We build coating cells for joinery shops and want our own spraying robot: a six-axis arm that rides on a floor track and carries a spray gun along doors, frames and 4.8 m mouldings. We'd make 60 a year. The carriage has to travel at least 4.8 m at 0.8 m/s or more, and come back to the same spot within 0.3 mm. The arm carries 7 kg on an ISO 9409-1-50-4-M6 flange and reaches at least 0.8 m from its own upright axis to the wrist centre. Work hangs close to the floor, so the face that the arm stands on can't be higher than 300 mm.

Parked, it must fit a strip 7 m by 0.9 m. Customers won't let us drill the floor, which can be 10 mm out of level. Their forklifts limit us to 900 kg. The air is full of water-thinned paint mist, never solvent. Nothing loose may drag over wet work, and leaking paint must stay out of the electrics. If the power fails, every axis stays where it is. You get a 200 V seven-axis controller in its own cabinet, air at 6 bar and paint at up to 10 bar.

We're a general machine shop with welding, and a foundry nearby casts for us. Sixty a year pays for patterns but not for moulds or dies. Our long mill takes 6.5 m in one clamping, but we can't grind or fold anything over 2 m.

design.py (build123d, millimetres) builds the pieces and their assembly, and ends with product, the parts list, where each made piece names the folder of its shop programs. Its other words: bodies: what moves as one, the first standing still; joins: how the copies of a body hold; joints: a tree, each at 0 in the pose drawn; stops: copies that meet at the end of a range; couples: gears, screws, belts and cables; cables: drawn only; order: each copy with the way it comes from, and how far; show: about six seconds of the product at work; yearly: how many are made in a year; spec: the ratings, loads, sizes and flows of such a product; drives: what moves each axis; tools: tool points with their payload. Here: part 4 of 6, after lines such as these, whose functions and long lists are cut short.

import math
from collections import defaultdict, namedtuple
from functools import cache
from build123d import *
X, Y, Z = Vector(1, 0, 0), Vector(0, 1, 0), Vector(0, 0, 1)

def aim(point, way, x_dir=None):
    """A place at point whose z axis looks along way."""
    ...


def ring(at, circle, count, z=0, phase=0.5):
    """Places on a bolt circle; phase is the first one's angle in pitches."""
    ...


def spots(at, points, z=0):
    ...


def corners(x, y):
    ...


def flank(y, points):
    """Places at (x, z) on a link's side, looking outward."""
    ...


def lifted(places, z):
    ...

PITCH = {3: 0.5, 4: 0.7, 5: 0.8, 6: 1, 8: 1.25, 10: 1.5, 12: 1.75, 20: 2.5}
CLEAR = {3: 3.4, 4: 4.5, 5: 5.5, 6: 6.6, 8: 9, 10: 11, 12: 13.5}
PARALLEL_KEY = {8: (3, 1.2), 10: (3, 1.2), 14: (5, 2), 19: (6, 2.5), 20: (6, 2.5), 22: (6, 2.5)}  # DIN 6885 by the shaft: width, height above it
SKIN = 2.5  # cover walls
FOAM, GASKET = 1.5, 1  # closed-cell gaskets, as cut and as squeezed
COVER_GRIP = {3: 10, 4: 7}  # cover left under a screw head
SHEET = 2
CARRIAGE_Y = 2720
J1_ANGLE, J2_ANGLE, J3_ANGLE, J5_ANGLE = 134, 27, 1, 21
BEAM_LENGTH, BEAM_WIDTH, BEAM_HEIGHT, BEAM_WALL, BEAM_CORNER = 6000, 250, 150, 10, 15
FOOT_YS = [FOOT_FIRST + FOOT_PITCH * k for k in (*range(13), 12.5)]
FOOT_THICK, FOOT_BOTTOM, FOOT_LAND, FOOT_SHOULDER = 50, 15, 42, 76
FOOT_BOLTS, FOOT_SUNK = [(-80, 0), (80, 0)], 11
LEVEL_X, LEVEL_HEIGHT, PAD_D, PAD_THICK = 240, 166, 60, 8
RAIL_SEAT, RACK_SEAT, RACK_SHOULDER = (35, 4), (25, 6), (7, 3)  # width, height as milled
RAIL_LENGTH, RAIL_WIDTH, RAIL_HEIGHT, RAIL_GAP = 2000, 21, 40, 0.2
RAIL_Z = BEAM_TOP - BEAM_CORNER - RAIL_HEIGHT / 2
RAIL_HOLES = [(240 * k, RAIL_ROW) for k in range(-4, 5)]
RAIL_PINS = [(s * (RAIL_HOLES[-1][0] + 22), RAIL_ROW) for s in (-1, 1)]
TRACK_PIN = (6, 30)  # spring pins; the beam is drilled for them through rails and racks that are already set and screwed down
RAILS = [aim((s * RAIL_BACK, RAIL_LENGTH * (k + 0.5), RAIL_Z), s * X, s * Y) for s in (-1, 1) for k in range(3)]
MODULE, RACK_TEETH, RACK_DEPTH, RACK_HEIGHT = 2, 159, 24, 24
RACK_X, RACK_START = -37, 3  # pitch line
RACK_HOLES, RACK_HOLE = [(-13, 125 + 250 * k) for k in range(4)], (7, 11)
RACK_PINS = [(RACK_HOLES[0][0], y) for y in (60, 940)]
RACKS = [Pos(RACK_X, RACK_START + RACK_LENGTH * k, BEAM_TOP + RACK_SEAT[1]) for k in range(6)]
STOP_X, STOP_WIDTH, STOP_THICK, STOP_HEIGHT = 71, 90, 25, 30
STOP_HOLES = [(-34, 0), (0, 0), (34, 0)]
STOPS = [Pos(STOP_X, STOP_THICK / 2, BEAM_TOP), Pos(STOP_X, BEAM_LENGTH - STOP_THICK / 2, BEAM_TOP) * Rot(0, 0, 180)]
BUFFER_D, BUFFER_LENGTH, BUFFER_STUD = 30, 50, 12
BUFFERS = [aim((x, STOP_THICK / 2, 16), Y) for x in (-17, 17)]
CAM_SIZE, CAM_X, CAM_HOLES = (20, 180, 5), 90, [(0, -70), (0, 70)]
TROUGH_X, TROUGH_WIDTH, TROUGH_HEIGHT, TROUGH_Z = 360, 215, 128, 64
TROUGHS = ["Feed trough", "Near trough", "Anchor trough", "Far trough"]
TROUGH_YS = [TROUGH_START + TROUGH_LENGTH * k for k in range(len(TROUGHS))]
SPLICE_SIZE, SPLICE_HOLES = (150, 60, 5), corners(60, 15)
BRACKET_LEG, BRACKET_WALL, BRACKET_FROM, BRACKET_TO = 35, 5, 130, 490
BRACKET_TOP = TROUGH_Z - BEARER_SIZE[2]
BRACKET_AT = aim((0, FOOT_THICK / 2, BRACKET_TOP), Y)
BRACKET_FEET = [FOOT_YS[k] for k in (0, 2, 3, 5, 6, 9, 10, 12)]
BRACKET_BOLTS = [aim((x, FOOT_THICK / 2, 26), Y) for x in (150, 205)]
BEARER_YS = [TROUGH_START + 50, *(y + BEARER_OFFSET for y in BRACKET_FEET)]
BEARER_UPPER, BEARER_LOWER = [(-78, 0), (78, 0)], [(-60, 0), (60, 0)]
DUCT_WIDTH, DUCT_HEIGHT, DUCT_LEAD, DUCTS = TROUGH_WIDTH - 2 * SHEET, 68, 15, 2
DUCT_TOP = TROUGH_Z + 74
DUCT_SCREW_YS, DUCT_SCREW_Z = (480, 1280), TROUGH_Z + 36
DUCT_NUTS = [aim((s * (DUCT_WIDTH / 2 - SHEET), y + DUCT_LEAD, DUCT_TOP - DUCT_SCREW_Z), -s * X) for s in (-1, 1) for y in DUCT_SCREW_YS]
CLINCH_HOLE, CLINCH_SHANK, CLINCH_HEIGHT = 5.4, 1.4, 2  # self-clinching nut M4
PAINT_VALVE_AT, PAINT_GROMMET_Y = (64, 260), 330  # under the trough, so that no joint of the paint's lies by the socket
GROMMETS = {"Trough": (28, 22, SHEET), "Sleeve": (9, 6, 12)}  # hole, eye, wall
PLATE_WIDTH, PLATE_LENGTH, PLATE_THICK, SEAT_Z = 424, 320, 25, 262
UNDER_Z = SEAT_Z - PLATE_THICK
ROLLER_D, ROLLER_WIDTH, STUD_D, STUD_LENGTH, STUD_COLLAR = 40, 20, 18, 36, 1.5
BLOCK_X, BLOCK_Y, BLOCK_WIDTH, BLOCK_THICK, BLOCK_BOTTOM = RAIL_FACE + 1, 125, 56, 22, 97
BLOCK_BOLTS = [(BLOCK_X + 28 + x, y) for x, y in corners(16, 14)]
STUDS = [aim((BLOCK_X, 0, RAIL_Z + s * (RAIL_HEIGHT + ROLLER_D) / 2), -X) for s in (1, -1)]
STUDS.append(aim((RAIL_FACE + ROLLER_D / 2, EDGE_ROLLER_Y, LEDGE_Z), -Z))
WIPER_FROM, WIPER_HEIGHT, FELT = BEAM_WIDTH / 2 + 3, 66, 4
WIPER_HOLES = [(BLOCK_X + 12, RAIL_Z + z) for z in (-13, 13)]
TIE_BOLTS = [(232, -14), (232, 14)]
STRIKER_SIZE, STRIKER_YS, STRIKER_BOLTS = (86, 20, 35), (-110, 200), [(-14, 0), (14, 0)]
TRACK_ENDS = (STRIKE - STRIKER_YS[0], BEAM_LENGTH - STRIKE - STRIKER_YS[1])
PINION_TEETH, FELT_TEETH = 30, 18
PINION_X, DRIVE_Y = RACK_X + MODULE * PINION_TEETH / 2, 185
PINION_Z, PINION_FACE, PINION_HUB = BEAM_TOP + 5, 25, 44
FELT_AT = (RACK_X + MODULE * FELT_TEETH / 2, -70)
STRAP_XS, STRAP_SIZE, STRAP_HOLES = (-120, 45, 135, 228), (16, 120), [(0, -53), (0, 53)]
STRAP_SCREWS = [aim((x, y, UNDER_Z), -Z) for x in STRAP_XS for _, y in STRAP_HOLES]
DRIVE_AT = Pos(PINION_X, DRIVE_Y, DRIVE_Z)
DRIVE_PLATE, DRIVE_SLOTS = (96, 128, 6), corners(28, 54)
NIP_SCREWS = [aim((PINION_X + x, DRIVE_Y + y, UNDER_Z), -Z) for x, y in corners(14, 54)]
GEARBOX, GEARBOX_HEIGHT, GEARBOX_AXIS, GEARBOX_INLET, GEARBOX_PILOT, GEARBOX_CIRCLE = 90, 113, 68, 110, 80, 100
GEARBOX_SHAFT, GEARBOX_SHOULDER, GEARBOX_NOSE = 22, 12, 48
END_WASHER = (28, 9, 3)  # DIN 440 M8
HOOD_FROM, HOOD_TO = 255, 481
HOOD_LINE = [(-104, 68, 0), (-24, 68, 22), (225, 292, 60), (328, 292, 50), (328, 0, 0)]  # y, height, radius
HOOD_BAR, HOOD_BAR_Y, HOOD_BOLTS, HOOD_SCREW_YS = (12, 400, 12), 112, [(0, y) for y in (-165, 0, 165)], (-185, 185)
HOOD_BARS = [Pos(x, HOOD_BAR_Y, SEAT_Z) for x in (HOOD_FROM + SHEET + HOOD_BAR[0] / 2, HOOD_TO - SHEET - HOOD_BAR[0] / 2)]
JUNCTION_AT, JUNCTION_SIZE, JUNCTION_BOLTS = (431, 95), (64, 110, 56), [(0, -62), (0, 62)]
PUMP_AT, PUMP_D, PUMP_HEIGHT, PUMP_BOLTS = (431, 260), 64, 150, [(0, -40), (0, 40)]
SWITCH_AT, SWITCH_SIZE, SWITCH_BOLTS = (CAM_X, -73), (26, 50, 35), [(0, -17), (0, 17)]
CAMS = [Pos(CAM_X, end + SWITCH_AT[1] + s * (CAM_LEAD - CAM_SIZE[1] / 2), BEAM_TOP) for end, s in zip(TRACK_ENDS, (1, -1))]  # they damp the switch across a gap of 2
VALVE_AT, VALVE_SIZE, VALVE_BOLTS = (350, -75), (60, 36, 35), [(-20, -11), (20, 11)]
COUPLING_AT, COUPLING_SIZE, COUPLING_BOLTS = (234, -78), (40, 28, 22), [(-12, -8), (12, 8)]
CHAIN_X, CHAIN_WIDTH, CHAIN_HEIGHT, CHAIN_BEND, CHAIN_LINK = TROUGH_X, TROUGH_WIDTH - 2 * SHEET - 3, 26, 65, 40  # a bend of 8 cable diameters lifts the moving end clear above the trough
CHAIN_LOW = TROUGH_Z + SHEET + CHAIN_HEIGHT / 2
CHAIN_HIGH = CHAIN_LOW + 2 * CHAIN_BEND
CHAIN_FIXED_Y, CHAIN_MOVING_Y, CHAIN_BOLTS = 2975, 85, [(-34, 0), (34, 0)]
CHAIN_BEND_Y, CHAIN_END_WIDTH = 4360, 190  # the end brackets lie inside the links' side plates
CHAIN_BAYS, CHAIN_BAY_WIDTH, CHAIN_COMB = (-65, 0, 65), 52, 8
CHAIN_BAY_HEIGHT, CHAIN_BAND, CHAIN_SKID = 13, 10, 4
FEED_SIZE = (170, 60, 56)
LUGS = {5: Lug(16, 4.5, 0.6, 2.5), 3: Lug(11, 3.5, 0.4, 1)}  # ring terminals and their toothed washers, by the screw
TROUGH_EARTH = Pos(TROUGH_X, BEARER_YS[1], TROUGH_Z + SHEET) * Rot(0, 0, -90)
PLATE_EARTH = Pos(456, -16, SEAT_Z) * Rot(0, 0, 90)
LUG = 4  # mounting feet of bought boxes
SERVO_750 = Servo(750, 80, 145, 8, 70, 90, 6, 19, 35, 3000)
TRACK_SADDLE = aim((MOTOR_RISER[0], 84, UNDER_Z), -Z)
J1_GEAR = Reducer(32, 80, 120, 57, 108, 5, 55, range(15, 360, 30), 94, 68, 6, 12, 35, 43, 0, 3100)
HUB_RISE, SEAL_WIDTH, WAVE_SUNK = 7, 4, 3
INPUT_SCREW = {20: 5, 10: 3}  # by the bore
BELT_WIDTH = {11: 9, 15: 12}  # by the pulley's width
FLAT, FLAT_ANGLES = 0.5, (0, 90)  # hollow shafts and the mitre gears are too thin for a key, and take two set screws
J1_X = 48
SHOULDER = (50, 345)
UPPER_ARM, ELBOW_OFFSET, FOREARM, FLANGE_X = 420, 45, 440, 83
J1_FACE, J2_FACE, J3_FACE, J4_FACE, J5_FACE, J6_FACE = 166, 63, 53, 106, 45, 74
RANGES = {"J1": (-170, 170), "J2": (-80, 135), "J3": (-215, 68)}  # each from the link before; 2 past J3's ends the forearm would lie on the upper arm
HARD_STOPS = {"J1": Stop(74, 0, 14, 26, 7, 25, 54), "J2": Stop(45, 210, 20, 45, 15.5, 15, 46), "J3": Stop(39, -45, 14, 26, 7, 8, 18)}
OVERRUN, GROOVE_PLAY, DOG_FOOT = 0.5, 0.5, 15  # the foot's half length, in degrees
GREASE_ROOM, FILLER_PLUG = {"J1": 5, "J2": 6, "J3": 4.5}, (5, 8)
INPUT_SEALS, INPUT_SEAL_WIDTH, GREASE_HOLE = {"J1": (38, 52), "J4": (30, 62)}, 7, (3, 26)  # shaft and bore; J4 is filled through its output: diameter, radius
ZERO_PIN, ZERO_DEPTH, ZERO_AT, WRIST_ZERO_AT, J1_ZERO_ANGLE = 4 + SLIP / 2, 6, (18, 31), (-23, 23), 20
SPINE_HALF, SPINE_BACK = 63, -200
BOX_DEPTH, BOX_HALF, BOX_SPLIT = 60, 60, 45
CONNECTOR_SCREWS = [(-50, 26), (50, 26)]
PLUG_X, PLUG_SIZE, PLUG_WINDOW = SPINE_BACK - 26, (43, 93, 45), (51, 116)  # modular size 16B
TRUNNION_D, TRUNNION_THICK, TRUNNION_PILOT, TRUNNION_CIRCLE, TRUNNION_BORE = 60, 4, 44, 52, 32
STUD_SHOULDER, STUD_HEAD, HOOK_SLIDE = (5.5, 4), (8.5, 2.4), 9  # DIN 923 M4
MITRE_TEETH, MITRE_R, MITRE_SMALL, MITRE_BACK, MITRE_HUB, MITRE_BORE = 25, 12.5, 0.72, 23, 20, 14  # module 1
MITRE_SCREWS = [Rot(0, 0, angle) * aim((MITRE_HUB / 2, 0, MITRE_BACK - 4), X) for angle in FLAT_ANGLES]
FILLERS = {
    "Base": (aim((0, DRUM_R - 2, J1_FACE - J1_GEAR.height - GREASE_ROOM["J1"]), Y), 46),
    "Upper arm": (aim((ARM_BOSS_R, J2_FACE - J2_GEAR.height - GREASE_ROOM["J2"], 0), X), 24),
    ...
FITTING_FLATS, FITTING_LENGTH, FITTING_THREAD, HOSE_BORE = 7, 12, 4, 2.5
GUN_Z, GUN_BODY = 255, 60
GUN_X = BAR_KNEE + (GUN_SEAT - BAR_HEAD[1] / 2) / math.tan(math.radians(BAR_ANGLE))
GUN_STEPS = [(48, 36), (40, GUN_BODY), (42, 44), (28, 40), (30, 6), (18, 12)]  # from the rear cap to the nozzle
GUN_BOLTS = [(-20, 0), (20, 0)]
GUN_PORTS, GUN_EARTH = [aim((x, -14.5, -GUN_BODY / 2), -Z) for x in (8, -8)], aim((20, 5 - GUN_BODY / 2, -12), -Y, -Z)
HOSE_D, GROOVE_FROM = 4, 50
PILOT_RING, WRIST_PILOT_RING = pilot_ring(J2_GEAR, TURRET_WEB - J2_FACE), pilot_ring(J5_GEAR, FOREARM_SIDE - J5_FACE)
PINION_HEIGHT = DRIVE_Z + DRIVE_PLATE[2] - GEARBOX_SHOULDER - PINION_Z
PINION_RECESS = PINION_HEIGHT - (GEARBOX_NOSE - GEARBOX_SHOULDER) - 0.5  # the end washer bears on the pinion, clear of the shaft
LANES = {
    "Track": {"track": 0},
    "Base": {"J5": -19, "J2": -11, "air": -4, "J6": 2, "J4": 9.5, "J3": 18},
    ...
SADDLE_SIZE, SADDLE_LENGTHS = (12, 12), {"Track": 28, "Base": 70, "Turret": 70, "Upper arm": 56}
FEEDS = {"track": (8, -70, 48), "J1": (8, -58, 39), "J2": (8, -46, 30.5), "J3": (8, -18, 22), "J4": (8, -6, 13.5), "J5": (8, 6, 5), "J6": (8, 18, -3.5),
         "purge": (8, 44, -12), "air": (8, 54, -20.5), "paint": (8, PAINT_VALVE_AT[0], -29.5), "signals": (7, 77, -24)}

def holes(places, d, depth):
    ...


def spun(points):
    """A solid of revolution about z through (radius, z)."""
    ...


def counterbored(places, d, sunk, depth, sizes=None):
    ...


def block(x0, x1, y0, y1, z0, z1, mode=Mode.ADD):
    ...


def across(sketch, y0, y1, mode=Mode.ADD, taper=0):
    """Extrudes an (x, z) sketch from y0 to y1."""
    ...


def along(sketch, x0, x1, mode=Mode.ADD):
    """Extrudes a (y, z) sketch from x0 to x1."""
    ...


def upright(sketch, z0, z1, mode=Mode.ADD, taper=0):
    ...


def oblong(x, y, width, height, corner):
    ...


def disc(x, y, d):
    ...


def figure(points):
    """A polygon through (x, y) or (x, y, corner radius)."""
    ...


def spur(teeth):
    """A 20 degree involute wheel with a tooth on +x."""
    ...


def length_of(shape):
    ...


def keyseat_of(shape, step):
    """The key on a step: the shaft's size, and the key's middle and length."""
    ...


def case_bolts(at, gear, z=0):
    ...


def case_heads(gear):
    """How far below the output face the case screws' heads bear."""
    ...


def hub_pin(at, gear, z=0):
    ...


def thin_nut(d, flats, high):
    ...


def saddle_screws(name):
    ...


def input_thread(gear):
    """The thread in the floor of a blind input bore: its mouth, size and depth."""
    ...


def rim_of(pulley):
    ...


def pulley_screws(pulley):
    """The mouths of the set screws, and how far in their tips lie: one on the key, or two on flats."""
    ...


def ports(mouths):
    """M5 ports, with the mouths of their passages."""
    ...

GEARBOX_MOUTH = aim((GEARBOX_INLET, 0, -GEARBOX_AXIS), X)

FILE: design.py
@cache
def make_felt_gear():
    with BuildPart() as gear:
        upright(spur(FELT_TEETH), 0, 22)
        holes([Pos(0, 0, 22)], 12.1, 22)
    return gear.part


@cache
def make_felt_gear_axle():
    return spun([(0, 37), (10, 37), (10, 34.1), (6, 34.1), (6, 11.9), (10, 11.9), (10, 0), (3, 0), (3, 14), (0, 14)])


def lugs(points, screw, width):
    upright(oblong(0, 0, width, 2 * points[1][1] + 14, 4), 0, LUG)
    holes(spots(Pos(0, 0, LUG), points), CLEAR[screw], LUG)


@cache
def make_grease_pump():
    with BuildPart() as pump:
        upright(disc(0, 0, PUMP_D - 4), 0, PUMP_HEIGHT)
        fillet(pump.edges().group_by(Axis.Z)[-1], 12)
        upright(oblong(0, 0, PUMP_D, PUMP_D, 8), 0, 55)
        lugs(PUMP_BOLTS, 5, 30)
    return pump.part


@cache
def make_junction_box():
    with BuildPart() as box:
        upright(oblong(0, 0, *JUNCTION_SIZE[:2], 5), 0, JUNCTION_SIZE[2])
        fillet(box.edges().group_by(Axis.Z)[-1], 3)
        lugs(JUNCTION_BOLTS, 5, 30)
    return box.part


@cache
def make_limit_switch():
    with BuildPart() as switch:
        upright(oblong(0, 0, *SWITCH_SIZE[:2], 3), 0, SWITCH_SIZE[2])
        counterbored(spots(Pos(0, 0, SWITCH_SIZE[2]), SWITCH_BOLTS), 4, 8, SWITCH_SIZE[2])
    return switch.part


@cache
def make_spray_valve():
    with BuildPart() as valve:
        upright(oblong(0, 0, *VALVE_SIZE[:2], 3), 0, VALVE_SIZE[2])
        counterbored(spots(Pos(0, 0, VALVE_SIZE[2]), VALVE_BOLTS), 4, 8, VALVE_SIZE[2])
    return valve.part


@cache
def make_paint_valve():
    length, width, height = VALVE_SIZE
    with BuildPart() as valve:
        upright(oblong(0, 0, length, width, 3), -height, 0)
        along(disc(0, -height / 2, 14), 0, length / 2 + 11)
        holes(spots(Pos(), VALVE_BOLTS), 4, 10)
    return valve.part

@cache
def make_paint_coupling():
    with BuildPart() as coupling:
        upright(oblong(0, 0, *COUPLING_SIZE[:2], 3), 0, COUPLING_SIZE[2])
        counterbored(spots(Pos(0, 0, COUPLING_SIZE[2]), COUPLING_BOLTS), 4, 10, COUPLING_SIZE[2])
    return coupling.part


@cache
def make_wall_grommet(name):
    hole, eye, wall = GROMMETS[name]
    r = hole / 2 + 0.2
    return spun([(eye / 2, 1.5), (r + 1.3, 1.5), (r + 1.3, 0), (r, 0), (r, -wall), (r - 0.6, -wall - 1), (eye / 2, -wall - 1)])


@cache
def make_connector_housing():
    back = SPINE_BACK - BOX_DEPTH
    with BuildPart() as housing:
        upright(oblong(SPINE_BACK - BOX_DEPTH / 2, 0, BOX_DEPTH, 2 * BOX_HALF, 3), 0.5, BOX_SPLIT)
        counterbored(spots(aim((back, 0, 0), -X, -Y), CONNECTOR_SCREWS), 4, BOX_DEPTH - 8, BOX_DEPTH)
        upright(oblong(PLUG_X, 0, PLUG_SIZE[0] - 6, PLUG_SIZE[1] - 6, 3), 0, 16, Mode.SUBTRACT)
    return housing.part


@cache
def make_feed_socket():
    with BuildPart() as housing:
        upright(oblong(0, 0, *FEED_SIZE[:2], 4), 0, FEED_SIZE[2])
        counterbored(spots(Pos(0, 0, FEED_SIZE[2]), BEARER_LOWER), 6, FEED_SIZE[2] - 10, FEED_SIZE[2])
        across(figure([(-52, 10), (52, 10), (52, 40), (46, 46), (-52, 46)]), -FEED_SIZE[1] / 2, -10, Mode.SUBTRACT)
    return housing.part


@cache
def make_arm_plug():
    with BuildPart() as plug:
        upright(oblong(PLUG_X, 0, *PLUG_SIZE[:2], 7), 0.5 - PLUG_SIZE[2], 0.5)
        upright(oblong(PLUG_X, 0, PLUG_SIZE[0] - 6, PLUG_SIZE[1] - 6, 3), 0, 15)
    return plug.part


def chain_section(width, length):
    """A link's frame, from y = 0 on."""
    across(oblong(0, 0, width, CHAIN_HEIGHT, 2), 0, length)
    for middle in CHAIN_BAYS:
        across(oblong(middle, 0, CHAIN_BAY_WIDTH, CHAIN_BAY_HEIGHT, 2), 0, length, Mode.SUBTRACT)


@cache
def make_chain_end():
    """Its comb grips each cable and hose."""
    with BuildPart() as end:
        chain_section(CHAIN_END_WIDTH, CHAIN_LINK)
        across(oblong(0, 0, CHAIN_END_WIDTH, CHAIN_HEIGHT, 2), 0, CHAIN_COMB)
        for d, lane, _ in FEEDS.values():
            holes([aim((lane, 0, 0), -Y)], d, CHAIN_COMB)
        holes(spots(Pos(0, 10, CHAIN_HEIGHT / 2), CHAIN_BOLTS), CLEAR[6], CHAIN_HEIGHT)
    return end.part


@cache
def make_chain_bend():
    """The links that stand in the rolling bend, about the x axis, and the last two that lie in the trough."""
    count = 7
    chord = 2 * CHAIN_BEND * math.tan(math.pi / (2 * (count - 1)))
    with BuildPart() as link:
        chain_section(CHAIN_WIDTH, chord - 4)
        block(CHAIN_BAND - CHAIN_WIDTH / 2, CHAIN_WIDTH / 2 - CHAIN_BAND, 0, chord, -CHAIN_HEIGHT, CHAIN_SKID - CHAIN_HEIGHT / 2, Mode.SUBTRACT)
    with BuildPart() as bend:
        with Locations(*(Rot(180 * k / (count - 1), 0, 0) * Pos(0, 2 - chord / 2, -CHAIN_BEND) for k in range(count))):
            add(link.part)
        with Locations(*((0, 2 - chord / 2 - k * (chord - 4), -CHAIN_BEND) for k in (1, 2))):
            add(link.part)
    return bend.part


@cache
def make_nut():
    return thin_nut(6, 10, 5.2)


@cache
def make_spray_gun():
    """It sprays toward +x."""
    x = -GUN_BODY / 2 - GUN_STEPS[0][1]
    with BuildPart() as gun:
        Box(GUN_BODY, GUN_BODY - 10, GUN_BODY)
        chamfer(gun.edges().filter_by(Axis.X), 6)
        for d, length in GUN_STEPS:
            along(disc(0, 0, d), x, x + length)
            x += length
        chamfer(gun.edges().group_by(Axis.X)[0] + gun.edges().group_by(Axis.X)[-1], 3)
        counterbored(spots(Pos(0, 0, GUN_BODY / 2), GUN_BOLTS), 5, 8, GUN_BODY)
        holes([aim((x, 0, 0), X)], 2, 60)
        ports(GUN_PORTS)
        holes([GUN_EARTH], 3, 7)
    return gun.part


# ================================================================ the pieces
CREAM, CHARCOAL, BLACK, WHITE = "#f0e4d2 paint", "#3c3c3c paint", "#0a0a0a paint", "white paint"
SLATE, SILVER, BLUED = "#6c7184 paint", "#d0d0cc paint", "blackened steel"
S235, S355, C45, DC01, A356, A6061 = "mild steel S235", "structural steel S355", "steel C45", "steel DC01", "aluminium A356", "aluminium 6061-T6"
MADE = [
    (S355, SLATE, ["Beam"]),
    (S235, "#2a2a2a paint", ["Cross foot", "Trough bearer"]),
    (C45, "steel", ["Rail", "Pilot ring", "Wrist pilot ring", "Trunnion", "Wrist trunnion", "Tool flange", "Mitre shaft", "Mitre spacer", *(f"J{k} shaft" for k in range(1, 7))]),
    (C45, BLUED, ["Rack", "Right roller block", "Left roller block", "Stop dog"]),
    ("case-hardening steel 16MnCr5", "steel", ["Pinion"]),
    (S235, SILVER, ["End stop", "Striker", "Trough bracket"]),
    (S235, SLATE, ["Limit cam", "Rail seat", "Rack seat"]),
    (S235, "zinc steel", ["Tie", "Trough splice", "Gearbox plate", "Large motor plate", "Small motor plate", "J1 motor plate", "J4 motor plate", "Base lid", "Belt guard"]),
    (S235, BLACK, ["Hood bar"]),
    (DC01, "#333333 paint", TROUGHS),
    (DC01, BLACK, ["Feed duct", "Hood skin", "Hood wall", "Hood rim", "Cable strap"]),
    (A6061, "#b00808 paint", ["Carriage plate"]),
    (A6061, "#8784aa paint", ["Side plate"]),
    (A6061, BLACK, ["Tow block"]),
    (A6061, WHITE, ["Tool adapter", "Tool bar"]),
    ("stainless steel 304", "stainless steel", ["J1 cable tube", "J4 cable tube", "Hose tube", "Union fork"]),
    (A356, CHARCOAL, ["Base"]),
    (A356, CREAM, ["Turret", "Upper arm", "Elbow", "Forearm"]),
    (A356, WHITE, ["Wrist"]),
    ("PA12", CREAM, ["Right turret cover", "Left turret cover", "Deck cover", "Upper arm cover", "Elbow cap", "Forearm cover"]),
    ("PA12", "white plastic", ["Hose guide"]),
    ("PA12", "#262626 paint", ["Rear box", "Pinion guard"]),
    ("foam", "#d8ccb8 plastic", ["Turret gasket", "Upper arm gasket", "Forearm gasket", "Cap gasket"]),
    ("foam", "black plastic", ["Box gasket", "Lid gasket"]),
    ("felt", "black felt", ["Wiper felt"]),
    (S235, BLUED, ["Wiper plate"]),
    ("FR4", "green plastic", ["Battery board"]),
    ("TPU", "black rubber", [f"{axis} stop pad" for axis in HARD_STOPS]),  # 70 Shore D
]
pieces = {name: {"folder": name.lower().replace(" ", "_"), "material": material, "finish": finish} for material, finish, names in MADE for name in names}
places, bodies = defaultdict(list), defaultdict(list)
joins, joints, couples, drives = [], [], [], []
SCREWS = {"Cap": "ISO4762", "Button": "ISO7380", "Sunk": "ISO10642", "Set": "ISO4026"}


def point(at, x=0, y=0, z=0):
    return [round(v, 4) for v in (at * Pos(x, y, z)).position]


def heading(at, way=Z):
    return [round(v, 7) for v in (at * Pos(way)).position - at.position]


def threads(mouths, d, depth, male=False, pitch=None):
    return [{"male": male, "d": d, "pitch": pitch or PITCH[d], "from": point(at), "to": point(at, z=-depth)} for at in mouths]


def buy(name, what, finish=None, material=None, grams=None, **more):
    given = {"bought": what, "finish": finish, "material": material, "grams": grams, **more}
    pieces[name] = {key: value for key, value in given.items() if value}
    return name


def copies(piece, body, *where):
    """Places copies of a piece on a body, and gives their names."""
    names = [f"{piece}-{len(places[piece]) + k + 1}" for k in range(len(where))]
    places[piece] += where
    bodies[body] += names
    return names


def step(names, at=None, way=Z, travel=40):
    """A step of the order: the copies come from that way of the place at."""
    return {"put": names, "from": heading(at, way), "travel": travel} if at else {"put": names}


def put(piece, body, where, way=Z, travel=40):
    return step(copies(piece, body, *where), where[0], way, travel)


def screw(kind, d, length, body, where):
    """Cap screws are coated with zinc flake; all but the earth screws go in with medium thread locker."""
    return put(buy(f"{kind} screw M{d}x{length}", f"{SCREWS[kind]} M{d}x{length}", "zinc steel" * (kind == "Cap")), body, where, travel=length + 15)


def group(name, steps, at, way=Z, travel=60):
    return [{"group": name, "steps": steps}, step([f"@{name}"], at, way, travel)]


def hinge(name, on, at, moves=None, way=Z, **more):
    joints.append({"name": name, "type": "hinge", "on": on, "moves": moves or name, "at": point(at), "axis": heading(at, way), **more})


def ball_bearing(bearing, at, inner_body, on, outer_body, within, seated="press"):
    """Both rings, the one tight on its shaft and the other in its seat."""
    # Balls and seals aren't drawn, nor the retaining compound that keeps an outer ring still in warm aluminium
    what = f"BEARING {bearing.name}" if bearing.bore <= 25 else f"sealed ball bearing {bearing.name}-2RS C3"
    inner = copies(buy(f"Inner ring {bearing.name}", what, "steel", "bearing steel 100Cr6"), inner_body, at)
    outer = copies(buy(f"Outer ring {bearing.name}", what, "steel", "bearing steel 100Cr6"), outer_body, at)
    joins.extend([[inner[0], on, "press"], [outer[0], within, seated]])
    return inner + outer


def servo_motor(servo, body, rotor_body, at):
    """Stator, rotor, brake and encoder."""
    what = f"AC servo motor 200 V {servo.watts} W, short build for robots with a {servo.nose} keyed shaft, 3000 rpm rated and 6000 at most, with thermal protector, 24 V brake and absolute encoder"
    parts = [("Stator", body, BLACK, 0.5), ("Rotor", rotor_body, "steel", 0.2), ("Brake", body, BLACK, 0.24), ("Encoder", body, "black plastic", 0.06)]
    return [copies(buy(f"{part} {servo.watts} W", what, finish, grams=round(share * servo.grams)), on, at)[0] for part, on, finish, share in parts]


def reducer(gear, case_body, case_at, output_body, output_at, input_body, input_at):
    """Circular spline, output bearing, flexspline and wave generator."""
    what = f"strain wave reducer size {gear.size}, {gear.ratio}:1, full-length cup set in a flangeless case {gear.d} across, crossed-roller output bearing, {'keyed' if gear.seat else 'hollow'} input on sealed bearings"
    bolts = threads(ring(Pos(), gear.hub_circle, gear.count), gear.hub_screw, 2.5 * gear.hub_screw)
    parts = [("Circular spline", case_body, case_at, 0.26, None), ("Output bearing", case_body, case_at, 0.22, None),
             ("Flexspline", output_body, output_at, 0.36, bolts), ("Wave generator", input_body, input_at, 0.16, gear.seat and threads(*input_thread(gear)))]
    return [copies(buy(f"{part} {gear.size}x{gear.ratio}", what, "steel", grams=round(share * gear.grams), threads=tapped_holes), on, at)[0] for part, on, at, share, tapped_holes in parts]


def close_reducer(gear, body, at, link):
    """The case screws, and the lip seal over them."""
    bolts = screw("Cap", gear.screw, gear.screw_length, body, case_bolts(at, gear, -case_heads(gear)))
    seal = put(buy(f"Lip seal {gear.size}" + " wide" * (gear is J1_GEAR), f"output seal {gear.hub} x {gear.d} x {SEAL_WIDTH}, sold with the size {gear.size} unit", "black rubber", "rubber NBR"), body, [at], travel=15)
    joins.append([seal["put"][0], link, "press"])
    return [bolts, seal]


def hub_dowel(gear, body, face):
    """Clocks a link on a reducer's output."""
    return dowels(gear.hub_screw, 4 * gear.hub_screw, body, hub_pin(face, gear, -2 * gear.hub_screw), f"Flexspline {gear.size}x{gear.ratio}-1")


def hard_stop(axis, body, face):
    """The pin, which reaches into the groove of face."""
    stop = HARD_STOPS[axis]
    name = buy(f"Stop pin {stop.pin}", f"hardened pull dowel DIN 7979 {stop.pin} x {stop.length}", "steel", "bearing steel 100Cr6")  # drawn without its thread
    pin = put(name, body, lifted([face], GROOVE_PLAY - stop.groove), travel=stop.length + 10)
    joins.append([pin["put"][0], f"{body.capitalize()}-1", "press"])
    return pin


def stop_pads(axis, body, floor, link, way=Z):
    """The pads for the low and the high end of a range, bonded in at their far ends; the one is the other turned over."""
    stop = HARD_STOPS[axis]
    over = Pos(0, 0, stop.pad) * Rot(0, 0, 2 * stop.angle + sum(RANGES[axis])) * Rot(180, 0, 0)
    pads = copies(f"{axis} stop pad", body, floor * over, floor)
    joins.extend([pad, link, "glue"] for pad in pads)
    return step(pads, floor, way)


def filler_plug(link, body, at):
    return screw("Set", *FILLER_PLUG, body, lifted([at * FILLERS[link][0]], -0.5))


def input_seal(axis, body, at, link, way=Z):
    seal = put(buy(f"{axis} input seal", "shaft seal DIN 3760 A {} x {} x {}, FKM".format(*INPUT_SEALS[axis], INPUT_SEAL_WIDTH), "black rubber", "rubber FKM"), body, [at], way, 70)
    joins.append([seal["put"][0], link, "press"])
    return seal


def gauge_plug(body, cheek, hole):
    name = buy("Gauge plug", f"push-in sealing plug with a head, for a {ZERO_PIN:.0f} hole", "black rubber", "rubber NBR")
    plug = put(name, body, spots(cheek, [hole]), travel=25)
    joins.append([plug["put"][0], f"{body.capitalize()}-1", "press"])
    return plug


def motor_plug(axis, body, servo, at, swivel):
    """It goes in from outside, once the motor is seated."""
    end = at * Pos(0, 0, -servo.length)
    plugs[axis] = (servo, end, swivel)
    plug = put(buy(f"{axis} motor plug", f"keyed 12-pole elbow plug for the {servo.watts} W motor, with latch", "black plastic", grams=15), body, [end], -Z)
    joins.append([plug["put"][0], f"Encoder {servo.watts} W-{len(places[f'Encoder {servo.watts} W'])}", "press"])
    return plug


def hose_fittings(body, where):
    what = f"stainless hose fitting M5 with barb and union nut, for {HOSE_D} x {HOSE_BORE} hose, 16 bar"
    return put(buy("Hose fitting", what, "stainless steel", "stainless steel 316", threads=threads([Pos()], 5, FITTING_THREAD, True)), body, where, travel=35)


def shaft_key(shape, step, body, at):
    d, middle, length = keyseat_of(shape, step)
    size = "{0}x{0}x{1}".format(PARALLEL_KEY[d][0], length)
    return put(buy(f"Key {size}", f"parallel key DIN 6885 A {size}", "steel", C45), body, lifted([at], middle), X, 12)


def timing_pulley(pulley, body, at, way=Z):
    """A pulley and its set screws, which end below the belt's teeth."""
    (mouths, tip), length = pulley_screws(pulley), pulley.screw_length
    what = f"timing pulley HTD {pulley.pitch}M, {pulley.teeth} teeth, {'flanged' if pulley.flanged else 'plain'}, bore {pulley.bore}" + " with keyway" * (pulley.bore in PARALLEL_KEY)
    name = buy(f"Pulley {pulley.pitch}M {pulley.teeth}T bore {pulley.bore}", what, "aluminium", A6061, threads=threads(mouths, pulley.screw, min(tip, rim_of(pulley) - pulley.bore / 2)))
    return [put(name, body, [at], way, 25), *(screw("Set", pulley.screw, length, body, [at * mouth]) for mouth in lifted(mouths, length - tip))]


def mitre_gear(body, at):
    """A mitre gear, and its set screws on the shaft's flats."""
    wall = (MITRE_HUB - MITRE_BORE) / 2
    buy("Mitre gear", f"mitre gear module 1, {MITRE_TEETH} teeth, hardened and ground, bore {MITRE_BORE}", "steel", C45, threads=threads(MITRE_SCREWS, 3, wall))
    return [put("Mitre gear", body, [at], -Z), *(screw("Set", 3, 4, body, [at * mouth]) for mouth in lifted(MITRE_SCREWS, 4 - wall - FLAT))]


def bonded(body, where, over=0, d=5):
    """Screws over toothed washers that bite through the coat; over is what lies between washer and head."""
    return put(buy(f"Toothed washer M{d}", f"toothed lock washer DIN 6798 A M{d}", "zinc steel", C45), body, where), screw("Button", d, 2 * d, body, lifted(where, LUGS[d].washer + over))


def earth(body, at, d=5):
    """A lug under a screw of its own."""
    washer, bolt = bonded(body, [at], 1, d)
    return [washer, put(buy(f"Earth lug M{d}", f"ring terminal M{d} for {LUGS[d].wire} mm2", "zinc steel", "copper"), body, lifted([at], LUGS[d].washer)), bolt]


def dowels(d, length, body, where, within):
    pins = put(buy(f"Dowel {d}x{length}", f"ISO2338 {d}x{length}"), body, where, travel=length + 15)
    joins.extend([pin, within, "press"] for pin in pins["put"])
    return pins


def wall_grommet(name, body, at, within):
    grommet = put(buy(f"{name} grommet", "push-in grommet for a {} hole, eye {}".format(*GROMMETS[name]), "black rubber", "rubber EPDM"), body, [at], travel=15)
    joins.append([grommet["put"][0], within, "press"])
    return grommet


def cable_saddle(name, body, at, length=20):
    """Its two screws hold it, and draw its halves shut on the leads."""
    saddle = buy(f"{name} cable saddle", f"split cable clamp block, {len(LANES[name])}-way", "black plastic", "PA6")
    return [put(saddle, body, [at], travel=25), screw("Cap", 4, length, body, spots(at, saddle_screws(name), SADDLE_SIZE[1]))]


def timing_belt(name, body, first, first_at, second, second_at):
    line = second_at.position - first_at.position
    teeth = round(2 * line.length / first.pitch + (first.teeth + second.teeth) / 2)
    belts[name] = (first, second, line.length)
    piece = buy(f"{name} belt", f"timing belt HTD {teeth * first.pitch}-{first.pitch}M-{BELT_WIDTH[first.width]}", "black rubber", "rubber CR")
    return {"put": copies(piece, body, aim(first_at.position, Vector(heading(first_at)), line)), "in_place": "wound"}  # endless: hung on the flanged pulley, and slid onto the plain one with the motor loose


def belt_drive(axis, body, servo, plate, at, socket, small, large, large_at, driven, way=Z):
    """The motor on its plate, built aside and put in; then the belt to the driven pulley."""
    motor, turned_at = f"{axis} motor", at * Rot(0, 0, socket)
    wheel_at = turned_at * Pos(0, 0, servo.nose - small.width)
    parts, wheel = servo_motor(servo, body, motor, turned_at), timing_pulley(small, motor, wheel_at)
    bolts = [p * Rot(180, 0, 0) for p in ring(at, servo.circle, 4, -servo.flange)]
    steps = [step(parts), put(plate, body, [at]), screw("Cap", servo.screw, servo.flange + servo.screw + 1, body, bolts), *wheel]
    belt = timing_belt(axis, body, small, wheel_at, large, large_at)
    hinge(motor, body, wheel_at)
    couples.append({"follows": motor, "drive": driven[0], "between": [wheel[0]["put"][0], driven[1]], "belt": belt["put"][0]})
    drives.append({"joint": axis, "by": parts[:2], **dict(zip(("rated", "peak", "speed"), RATINGS[axis])), "brake": True})
    return group(motor, steps, at, way, servo.length + 40), belt


def geared(axis, on, at, ratio, wave, output):
    hinge(f"{axis} input", on, at)
    couples.append({"follows": f"{axis} input", "drive": axis, "ratio": ratio, "between": [wave, output], "unit": True})


def fork_joint(axis, gear, fork, fork_at, link, link_at, face):
    """A reducer whose case sits in the moving link and whose output is bolted to the fork."""
    fixed, moving = fork_at * aim((0, face, 0), Y), link_at * aim((0, face, 0), Y)
    parts = reducer(gear, link, moving, fork, fixed, f"{axis} input", fixed)
    geared(axis, fork, fixed, gear.ratio + 1, parts[3], parts[0])
    return [step(parts, moving, travel=60), *close_reducer(gear, link, moving, f"{link.capitalize()}-1")]


def fork_drive(axis, gear, fork, at, face, web, length, shape, pulley, pilot="Pilot ring", head="Cap"):
    """The pilot ring, dowel and screws of the output, then the input shaft and its pulley, all from outside the fork."""
    body, cheek, d = f"{axis} input", at * aim((0, web, 0), Y), INPUT_SCREW[gear.bore]
    centre = put(pilot, fork, [cheek * aim((0, 0, PILOT_RING.outside[0][1]), -Z)], -Z)
    joins.append([centre["put"][0], f"{fork.capitalize()}-1", "press"])
    steps = [centre, hub_dowel(gear, fork, at * aim((0, face, 0), Y)), screw("Cap", gear.hub_screw, length, fork, ring(cheek, gear.hub_circle, gear.count))]
    shaft_at = at * aim((0, face - WAVE_SUNK - gear.seat, 0), Y)
    wheel_at = shaft_at * Pos(0, 0, length_of(shape) - shape.outside[2][1])
    steps += group(body, [step(copies(f"{axis} shaft", body, shaft_at)), *(shaft_key(shape, k, body, shaft_at) for k in (0, 2))], shaft_at, travel=80)
    steps.append(screw(head, d, round(length_of(shape) + 1.5 * d), body, lifted([shaft_at], length_of(shape))))
    wheel = timing_pulley(pulley, body, wheel_at)
    return steps + wheel, wheel_at, (body, wheel[0]["put"][0])


def trunnion(fork, at, web):
    """The leads turn freely in its liner."""
    outer = at * aim((0, -web - TRUNNION_THICK, 0), -Y)
    pin = put("Trunnion", fork, [outer * Rot(180, 0, 0)], -Z)
    liner = put(buy("Trunnion liner", f"slit cable bush for a {TRUNNION_BORE} bore", "black plastic", "PA6"), fork, [outer])
    joins.append([liner["put"][0], pin["put"][0], "press"])
    return [pin, screw("Button", 4, 12, fork, ring(outer, TRUNNION_CIRCLE, 4)), liner, gauge_plug(fork, at * aim((0, -web - 1, 0), -Y), ZERO_AT)]


def plate_screws(plate, body, at):
    return screw("Button", plate.screw, {3: 10, 4: 12}[plate.screw], body, spots(at, plate.slots, plate.thick))


def foam(piece, body, at, way=Z):
    """A gasket as cut, in the middle of the gap above at that squeezes it."""
    return put(piece, body, lifted([at], (GASKET - FOAM) / 2), way)


def covers(body, at, rim, names, points, d, turn, studs=()):
    """The gasket, cover and screws of both sides; turn is the left cover's x axis."""
    steps = []
    for side, name in zip((-1, 1), names):
        steps.append(foam(f"{body.capitalize()} gasket", body, at * aim((0, side * rim + GASKET * (side > 0), 0), -Y), -side * Z))
        cover = put(name, body, [at * aim((0, side * (rim + GASKET), 0), side * Y, turn if side > 0 else X)])
        if studs:
            buy("Cover stud", f"shoulder screw DIN 923 M4 x {STUD_SHOULDER[1]}", "stainless steel", "stainless steel 304", threads=threads([Pos()], 4, 6, True))
            steps.append(put("Cover stud", body, [at * p for p in flank(side * rim, studs)]))
            cover = {"put": cover["put"], "path": [heading(at, HOOK_SLIDE * Z), heading(at, side * 40 * Y)]}
        steps += [cover, screw("Cap", d, 16, body, [at * p for p in flank(side * (rim + GASKET + COVER_GRIP[d]), points)])]
    return steps


# ================================================================ axes
CAR = Pos(0, CARRIAGE_Y, 0)
BEND = Pos(CHAIN_X, CHAIN_BEND_Y, CHAIN_LOW + CHAIN_BEND)
BASE = CAR * Pos(J1_X, 0, SEAT_Z)
REAR = BASE * aim((SPINE_BACK, 0, 0), -X, -Y)
TURRET = BASE * Rot(0, 0, J1_ANGLE)
J2 = TURRET * Pos(SHOULDER[0], 0, SHOULDER[1])
ARM = J2 * Rot(0, J2_ANGLE, 0)
J3 = ARM * Pos(0, 0, UPPER_ARM)
ELBOW = J3 * Rot(0, J3_ANGLE, 0)
FORE = ELBOW * Pos(0, 0, ELBOW_OFFSET)
J5 = FORE * Pos(FOREARM, 0, 0)
WRIST = J5 * Rot(0, J5_ANGLE, 0)
GUN = WRIST * Pos(GUN_X, 0, GUN_Z)

TRACK_RANGE = [end - CARRIAGE_Y for end in TRACK_ENDS]
# Rated, peak, speed: the lesser of motor x ratio x 0.8 and what the reducer or belt bears
RATINGS = {"track": (500, 1000, 940), "J1": (100, 300, 300), "J2": (178, 400, 280), "J3": (81, 178, 360), "J4": (23, 69, 550), "J5": (19, 44, 550), "J6": (11, 27, 1000)}
belts, plugs = {}, {}
joints.append({"name": "track", "type": "slide", "on": "frame", "moves": "carriage", "at": point(CAR, z=RAIL_Z), "axis": [0, 1, 0], "range": TRACK_RANGE})
POSE = {"J1": J1_ANGLE, "J2": J2_ANGLE, "J3": J3_ANGLE}
TRAVEL = {axis: [end - POSE[axis] for end in ends] for axis, ends in RANGES.items()}
hinge("J1", "carriage", BASE * Pos(0, 0, J1_FACE), "turret", range=TRAVEL["J1"])
hinge("J2", "turret", J2, "upper arm", Y, range=TRAVEL["J2"])
hinge("J3", "upper arm", J3, "elbow", Y, range=TRAVEL["J3"])
hinge("J4", "elbow", FORE * Pos(J4_FACE, 0, 0), "forearm", X, range=[-190, 190])
hinge("J5", "forearm", J5, "wrist", Y, range=[-120 - J5_ANGLE, 120 - J5_ANGLE])
hinge("J6", "wrist", WRIST * Pos(J6_FACE, 0, 0), "tool", X, range=[-360, 360])


# ================================================================ order of assembly
def fit_duct(k):
    at = aim((TROUGH_X, TROUGH_YS[k] - DUCT_LEAD, DUCT_TOP), -Z, -X)
    buy("Clinch nut", "self-clinching nut M4", "zinc steel", S235, threads=threads([Pos(0, 0, CLINCH_HEIGHT)], 4, CLINCH_HEIGHT + CLINCH_SHANK))
    duct = copies("Feed duct", "frame", at)
    nuts = [put("Clinch nut", "frame", [at * p for p in side]) for side in (DUCT_NUTS[:2], DUCT_NUTS[2:])]
    joins.extend([nut, duct[0], "press"] for side in nuts for nut in side["put"])
    return group(f"duct {k + 1}", [step(duct), *nuts], at, -Z, 140)


def fit_track():
    body, level = "frame", [(s * LEVEL_X, y) for y in FOOT_YS for s in (-1, 1)]
    buy("Levelling foot", "levelling foot M20 x 160, non-slip pad 60", BLUED, S235, threads=threads([Pos(0, 0, LEVEL_HEIGHT)], 20, LEVEL_HEIGHT - PAD_THICK, male=True))
    beam = copies("Beam", body, Pos())
    seats = [*(put("Rail seat", body, [at]) for at in RAILS), *(put("Rack seat", body, [at]) for at in RACKS[::2])]
    joins.extend([bar["put"][0], beam[0], "weld"] for bar in seats)  # MAG fillets of 3, stitched
    steps = [
        step(beam), *seats,
        put("Cross foot", body, [Pos(0, y, 0) for y in FOOT_YS], -Z),
        screw("Cap", 10, 30, body, [p for y in FOOT_YS for p in spots(aim((0, y, FOOT_BOTTOM + FOOT_SUNK), -Z), FOOT_BOLTS)]),
        put("Levelling foot", body, spots(Pos(), level), -Z, 170),
        put(buy("Levelling nut", "ISO4035 M20", BLUED), body, spots(Pos(), level, FOOT_LAND), travel=130),
    ]
    pin = buy("Spring pin", "slotted spring pin ISO 8752 {} x {}".format(*TRACK_PIN), BLUED, "spring steel")
    for at in RAILS:  # each is levelled flush with the last, screwed down, and only then pinned
        steps += [put("Rail", body, [at]), screw("Cap", 8, 25, body, spots(at, RAIL_HOLES, RAIL_WIDTH - 10)), put(pin, body, spots(at, RAIL_PINS, -RAIL_SEAT[1] - BEAM_WALL))]
    for at in RACKS:  # each is clamped to the shoulder, set to pitch with a counter-rack, screwed down, and only then pinned
        steps += [put("Rack", body, [at]), screw("Cap", 6, 30, body, spots(at, RACK_HOLES, RACK_HEIGHT - 10)), put(pin, body, spots(at, RACK_PINS, -RACK_SEAT[1] - BEAM_WALL))]
    joins.extend([f"{pin}-{k + 1}", "Beam-1", "press"] for k in range(len(places[pin])))
    fixed_end = Pos(CHAIN_X, CHAIN_FIXED_Y, CHAIN_LOW)
    feed_at = Pos(TROUGH_X, BEARER_YS[0], TROUGH_Z + SHEET)
    valve_at = Pos(TROUGH_X, 0, TROUGH_Z) * Pos(*PAINT_VALVE_AT)
    buy("Paint valve", "2/2 solenoid paint valve 24 V 5 W, shut without power, 16 bar, stainless, encapsulated coil, with a dry-break inlet coupling", "black plastic", grams=350, threads=threads(spots(Pos(), VALVE_BOLTS), 4, 10))
    for name in ("Chain end", "Chain bend"):
        buy(name, f"cable chain {CHAIN_HEIGHT} x {CHAIN_WIDTH}, bend radius {CHAIN_BEND}, 3.2 m, with end brackets and strain relief combs", "black plastic", "PA6-GF30")
    joints.append({"name": "chain", "type": "slide", "on": body, "moves": "chain bend", "at": point(BEND), "axis": [0, 1, 0], "range": [end / 2 for end in TRACK_RANGE], "lifts_off": True})
    couples.append({"follows": "chain", "drive": "track", "ratio": 0.5, "cable": True})
    return steps + [
        put("Limit cam", body, CAMS),
        screw("Sunk", 4, 12, body, [p for at in CAMS for p in spots(at, CAM_HOLES, CAM_SIZE[2])]),
        put("Trough bracket", body, [Pos(0, y, 0) * BRACKET_AT for y in BRACKET_FEET]),
        screw("Cap", 8, 20, body, [Pos(0, y, 0) * p for y in BRACKET_FEET for p in lifted(BRACKET_BOLTS, BRACKET_WALL)]),
        put("Trough bearer", body, [Pos(TROUGH_X, y, TROUGH_Z) for y in BEARER_YS[1:]]),
        screw("Cap", 6, 20, body, [p for y in BEARER_YS[1:] for p in spots(aim((TROUGH_X, y, BRACKET_TOP - BRACKET_WALL), -Z), BEARER_LOWER)]),
        *(put(name, body, [Pos(TROUGH_X, y, TROUGH_Z)]) for name, y in zip(TROUGHS, TROUGH_YS)),
        screw("Button", 6, 12, body, [p for y in BEARER_YS[1:] for p in spots(Pos(TROUGH_X, y, TROUGH_Z + SHEET), BEARER_UPPER)]),
        put("Trough splice", body, [Pos(TROUGH_X, y, TROUGH_Z - SPLICE_SIZE[2]) for y in TROUGH_YS[1:]], -Z),
        *bonded(body, [p for y in TROUGH_YS[1:] for p in spots(Pos(TROUGH_X, y, TROUGH_Z + SHEET), SPLICE_HOLES)]),
        put("Chain end", body, [fixed_end * Pos(0, -10, 0)]),
        screw("Cap", 6, 40, body, spots(fixed_end, CHAIN_BOLTS, CHAIN_HEIGHT / 2)),
        put(buy("Nut M6", "ISO4032 M6"), body, spots(aim((CHAIN_X, CHAIN_FIXED_Y, TROUGH_Z), -Z), CHAIN_BOLTS)),
        put("Trough bearer", body, [Pos(TROUGH_X, BEARER_YS[0], TROUGH_Z)], -Z),
        put(buy("Feed socket", "heavy-duty modular supply socket, size 24B: 36 power contacts 250 V 16 A, 75 signal contacts, two air couplings", "black plastic", grams=700), body, [feed_at], travel=140),
        screw("Cap", 6, 25, body, spots(feed_at, BEARER_LOWER, 10)),
        *earth(body, TROUGH_EARTH),
        put("Paint valve", body, [valve_at], -Z, 20), screw("Button", 4, 8, body, spots(valve_at, VALVE_BOLTS, SHEET)),
        wall_grommet("Trough", body, Pos(TROUGH_X + PAINT_VALVE_AT[0], PAINT_GROMMET_Y, TROUGH_Z + SHEET), "Feed trough-1"),
        *(move for k in range(DUCTS) for move in fit_duct(k)),
        *(screw("Button", 4, 8, body, [aim((TROUGH_X + s * TROUGH_WIDTH / 2, start + y, DUCT_SCREW_Z), s * X) for start in TROUGH_YS[:DUCTS] for y in DUCT_SCREW_YS]) for s in (-1, 1)),
    ]


def fit_roller_block(number, side, end):
    """One corner of the carriage: side is the rail, end the way the wiper looks."""
    body, hand = "carriage", side * end
    at = CAR * Pos(0, end * BLOCK_Y, 0) * Rot(0, 0, 90 - 90 * side)
    what = "sealed cam follower, roller 40, stud 18 and 0.6 eccentric, hexagon socket at both ends"
    buy("Roller stud", what, BLUED, grams=140, threads=threads([Pos(0, 0, 19 - STUD_LENGTH)], STUD_D, 19, True, 1.5))
    buy("Roller", what, BLUED, grams=110)
    buy("Stud nut", "thin nut M18 x 1.5", BLUED, S235, threads=threads([Pos(0, 0, 9)], STUD_D, 9, pitch=1.5))
    steps = [step(copies("Right roller block" if hand > 0 else "Left roller block", body, at))]
    for kind, stud in zip(("top", "bottom", "edge"), STUDS):
        name, where = f"{kind} roller {number}", at * Pos(0, (hand - 1) * stud.position.Y, 0) * stud
        wheel = copies("Roller", name, where)
        hinge(name, body, where * Pos(0, 0, STUD_COLLAR + ROLLER_WIDTH / 2))
        couples.append({"follows": name, "drive": "track", "between": [wheel[0], "Rail-5" if side > 0 else "Rail-2"], "friction": True})
        steps += [step(copies("Roller stud", body, where) + wheel, where), put("Stud nut", body, [where * Pos(0, 0, -BLOCK_THICK) * Rot(180, 0, 0)], travel=20)]
    face = hand * BLOCK_WIDTH / 2
    steps += [
        put("Wiper felt", body, [at * aim((0, face + FELT * (hand > 0), 0), -Y)], -hand * Z),
        put("Wiper plate", body, [at * aim((0, face + hand * FELT + SHEET * (hand > 0), 0), -Y)], -hand * Z),
        screw("Button", 4, 12, body, [at * p for p in flank(face + hand * (FELT + SHEET), WIPER_HOLES)]),
    ]
    return [*group(f"roller block {number}", steps, at, -Z), screw("Cap", 8, 30, body, spots(at, BLOCK_BOLTS, SEAT_Z - 8.5))]


def meshed(x, y, z, teeth):
    """The place of a wheel on the carriage, turned so that its teeth stand in the rack's gaps."""
    return CAR * Pos(x, y, z) * Rot(0, 0, (180 + math.degrees((CARRIAGE_Y + y - RACK_START) / (MODULE * teeth / 2))) % 360)

def fit_track_drive():
    """Motor, gearbox and pinion drop in as one; their plate slides toward the rack until it meets the mesh screw."""
    body, pinion_at, plate_at = "carriage", meshed(PINION_X, DRIVE_Y, PINION_Z, PINION_TEETH), CAR * DRIVE_AT
    box_at, washer_at = plate_at * aim((0, 0, DRIVE_PLATE[2]), -Z), pinion_at * aim((0, 0, PINION_RECESS), -Z)
    mouth, what = box_at * GEARBOX_MOUTH, "right-angle planetary gearbox 10:1, frame 90, 4 arcmin, keyed shaft 22"
    motor_at = mouth * Rot(0, 180, 0) * Rot(0, 0, 90)
    bolts = threads(ring(Pos(), GEARBOX_CIRCLE, 4), 6, 14) + threads(ring(GEARBOX_MOUTH, SERVO_750.circle, 4), 6, 15)
    box = [*copies(buy("Gearbox case", what, BLACK, grams=3500, threads=bolts), body, box_at),
           *copies(buy("Gearbox output", what, "steel", grams=950, threads=threads([Pos(0, 0, GEARBOX_NOSE)], 8, 19)), "pinion", pinion_at * aim((0, 0, PINION_HEIGHT + GEARBOX_SHOULDER), -Z)),
           *copies(buy("Gearbox input", what, "steel", grams=350), "track motor", motor_at * Rot(180, 0, 0))]
    motor = servo_motor(SERVO_750, body, "track motor", motor_at)
    hinge("pinion", body, pinion_at)
    hinge("track motor", body, motor_at)
    couples.append({"follows": "pinion", "drive": "track", "ratio": math.degrees(2 / (MODULE * PINION_TEETH)), "between": ["Pinion-1", "Rack-3"]})
    couples.append({"follows": "track motor", "drive": "pinion", "ratio": 10, "between": [box[2], box[1]], "unit": True})
    drives.append({"joint": "track", "by": motor[:2], **dict(zip(("rated", "peak", "speed"), RATINGS["track"])), "brake": True})
    drive = [
        step(box),
        put("Gearbox plate", body, [plate_at], -Z, 60),
        screw("Sunk", 6, 16, body, ring(box_at, GEARBOX_CIRCLE, 4, DRIVE_PLATE[2])),
        put("Pinion", "pinion", [pinion_at], -Z, 50),
        put(buy("End washer", "washer DIN 440 M8", "zinc steel", S235), "pinion", [washer_at]),
        screw("Button", 8, 20, "pinion", lifted([washer_at], END_WASHER[2])),
        step(motor, mouth),
        screw("Cap", 6, 20, body, ring(mouth, SERVO_750.circle, 4, SERVO_750.flange)),
    ]
    stop = screw("Set", 5, 16, body, [plate_at * aim((-DRIVE_PLATE[0] / 2 - 16, 0, DRIVE_PLATE[2] / 2), -X)])
    return [*group("track drive", drive, CAR, travel=80), stop, screw("Cap", 6, 16, body, spots(plate_at, DRIVE_SLOTS, DRIVE_PLATE[2]))]


def fit_carriage():
    body, top = "carriage", CAR * Pos(0, 0, SEAT_Z)
    strikers = [CAR * Pos(STOP_X, y, UNDER_Z) for y in STRIKER_YS]
    steps = [step(copies("Carriage plate", body, CAR)), put("Tie", body, [CAR * Pos(0, s * BLOCK_Y, UNDER_Z) for s in (-1, 1)], -Z)]
    for number, corner in enumerate(corners(1, 1), 1):
        steps += fit_roller_block(number, *corner)
    felt_at, felt_set = meshed(*FELT_AT, UNDER_Z - 34, FELT_TEETH), "felt lubrication gear module 2, 18 teeth, on its axle"
    hinge("felt gear", body, felt_at)
    couples.append({"follows": "felt gear", "drive": "track", "ratio": math.degrees(2 / (MODULE * FELT_TEETH)), "between": ["Felt gear-1", "Rack-3"]})
    felt = copies(buy("Felt gear axle", felt_set, "steel", S235, threads=threads([aim((0, 0, 0), -Z)], 6, 14)), body, CAR * aim((*FELT_AT, UNDER_Z), -Z))
    felt += copies(buy("Felt gear", felt_set, "grey felt", grams=10), "felt gear", felt_at)
    switch, valve, tow = CAR * aim((*SWITCH_AT, UNDER_Z), -Z), CAR * aim((*VALVE_AT, UNDER_Z), -Z), CAR * Pos(CHAIN_X, CHAIN_MOVING_Y, 0)
    coupling = CAR * aim((*COUPLING_AT, UNDER_Z), -Z)
    steps += [
        put("Side plate", body, [CAR]),
        screw("Cap", 8, 16, body, spots(top, [(x, s * BLOCK_Y + y) for x, y in TIE_BOLTS for s in (-1, 1)], -8.5)),
        put("Striker", body, strikers, -Z),
        screw("Cap", 8, 30, body, [p for at in strikers for p in spots(at, STRIKER_BOLTS, PLATE_THICK - 8.5)]),
        put(buy("Limit switch", "inductive limit switch 24 V, range 4 mm, two channels", "black plastic", grams=80), body, [switch]),
        put(buy("Spray valve", "3/2 solenoid air valve 24 V 2 W, 10 bar, push-in ports", "black plastic", grams=120), body, [valve]),
        screw("Cap", 4, 35, body, spots(switch, SWITCH_BOLTS, SWITCH_SIZE[2] - 8) + spots(valve, VALVE_BOLTS, VALVE_SIZE[2] - 8)),
        put(buy("Paint coupling", "dry-break paint coupling in a mounting block, stainless, 16 bar, screwed ends for 8 x 6 and 4 x 2.5 hose", "black plastic", grams=110), body, [coupling]),
        screw("Cap", 4, 20, body, spots(coupling, COUPLING_BOLTS, COUPLING_SIZE[2] - 10)),
        *cable_saddle("Track", body, CAR * TRACK_SADDLE),
        put("Cable strap", body, [CAR * Pos(x, 0, UNDER_Z - SHEET) for x in STRAP_XS], -Z),
        screw("Button", 4, 8, body, [CAR * p for p in lifted(STRAP_SCREWS, SHEET)]),
        put("Pinion guard", body, [CAR], -Z),
        screw("Button", 4, 8, body, [CAR * p for p in lifted(NIP_SCREWS, SKIN)]),
        put("Tow block", body, [tow * Pos(0, 0, UNDER_Z)], -Z),
        put("Chain end", body, [tow * Pos(0, -10, CHAIN_HIGH)], -Z),
        screw("Cap", 6, 55, body, spots(tow * aim((0, 0, CHAIN_HIGH - CHAIN_HEIGHT / 2), -Z), CHAIN_BOLTS)),
    ]
    buy("Buffer", "cellular polyurethane rubber buffer 30 x 50, 40 J, with M8 stud", "black rubber", grams=35, threads=threads([Pos()], 8, BUFFER_STUD, True))
    walls = [CAR * aim((x, 0, SEAT_Z), X) for x in (HOOD_FROM, HOOD_TO - SHEET)]
    hood = [step(copies("Hood skin", body, top * Pos(HOOD_FROM, 0, 0))), put("Hood wall", body, walls[:1], -Z), put("Hood wall", body, walls[1:]),
            put("Hood rim", body, [top * aim(((HOOD_FROM + HOOD_TO) / 2, HOOD_LINE[0][0] + SHEET, 0), -Y)])]
    joins.extend([sheet, "Hood skin-1", "weld"] for sheet in ("Hood wall-1", "Hood wall-2", "Hood rim-1"))  # TIG, stitched
    return [
        *group("carriage", steps, CAR, Y, BEAM_LENGTH - CARRIAGE_Y + 200),
        put("Chain bend", "chain bend", [BEND], travel=150),
        {"put": felt, "path": [[12, 0, 0], [0, -160, 0]]},
        screw("Cap", 6, 25, body, spots(top, [FELT_AT], -10)),
        *fit_track_drive(),
        put("End stop", "frame", STOPS),
        screw("Cap", 8, 30, "frame", [p for at in STOPS for p in spots(at, STOP_HOLES, STOP_HEIGHT - 10)]),
        *(put("Buffer", "frame", [at * p for p in BUFFERS]) for at in STOPS),
        put(buy("Junction box", "junction box IP67 with terminals and glands", "black plastic", grams=350), body, [top * Pos(*JUNCTION_AT)]),
        put(buy("Grease pump", "grease pump 24 V 5 W with 240 cm3 cartridge and level switch", "black plastic", grams=900), body, [top * Pos(*PUMP_AT)]),
        screw("Cap", 5, 14, body, spots(top * Pos(*JUNCTION_AT), JUNCTION_BOLTS, LUG) + spots(top * Pos(*PUMP_AT), PUMP_BOLTS, LUG)),
        *earth(body, CAR * PLATE_EARTH),
        put("Hood bar", body, [CAR * at for at in HOOD_BARS]),
        screw("Cap", 5, 25, body, [CAR * p for at in HOOD_BARS for p in spots(at, HOOD_BOLTS, HOOD_BAR[2])]),
        *group("hood", hood, CAR, travel=200),
        *(screw("Button", 5, 10, body, [top * aim((x, HOOD_BAR_Y + y, HOOD_BAR[2] / 2), way) for y in HOOD_SCREW_YS]) for x, way in ((HOOD_FROM, -X), (HOOD_TO, X))),
    ]
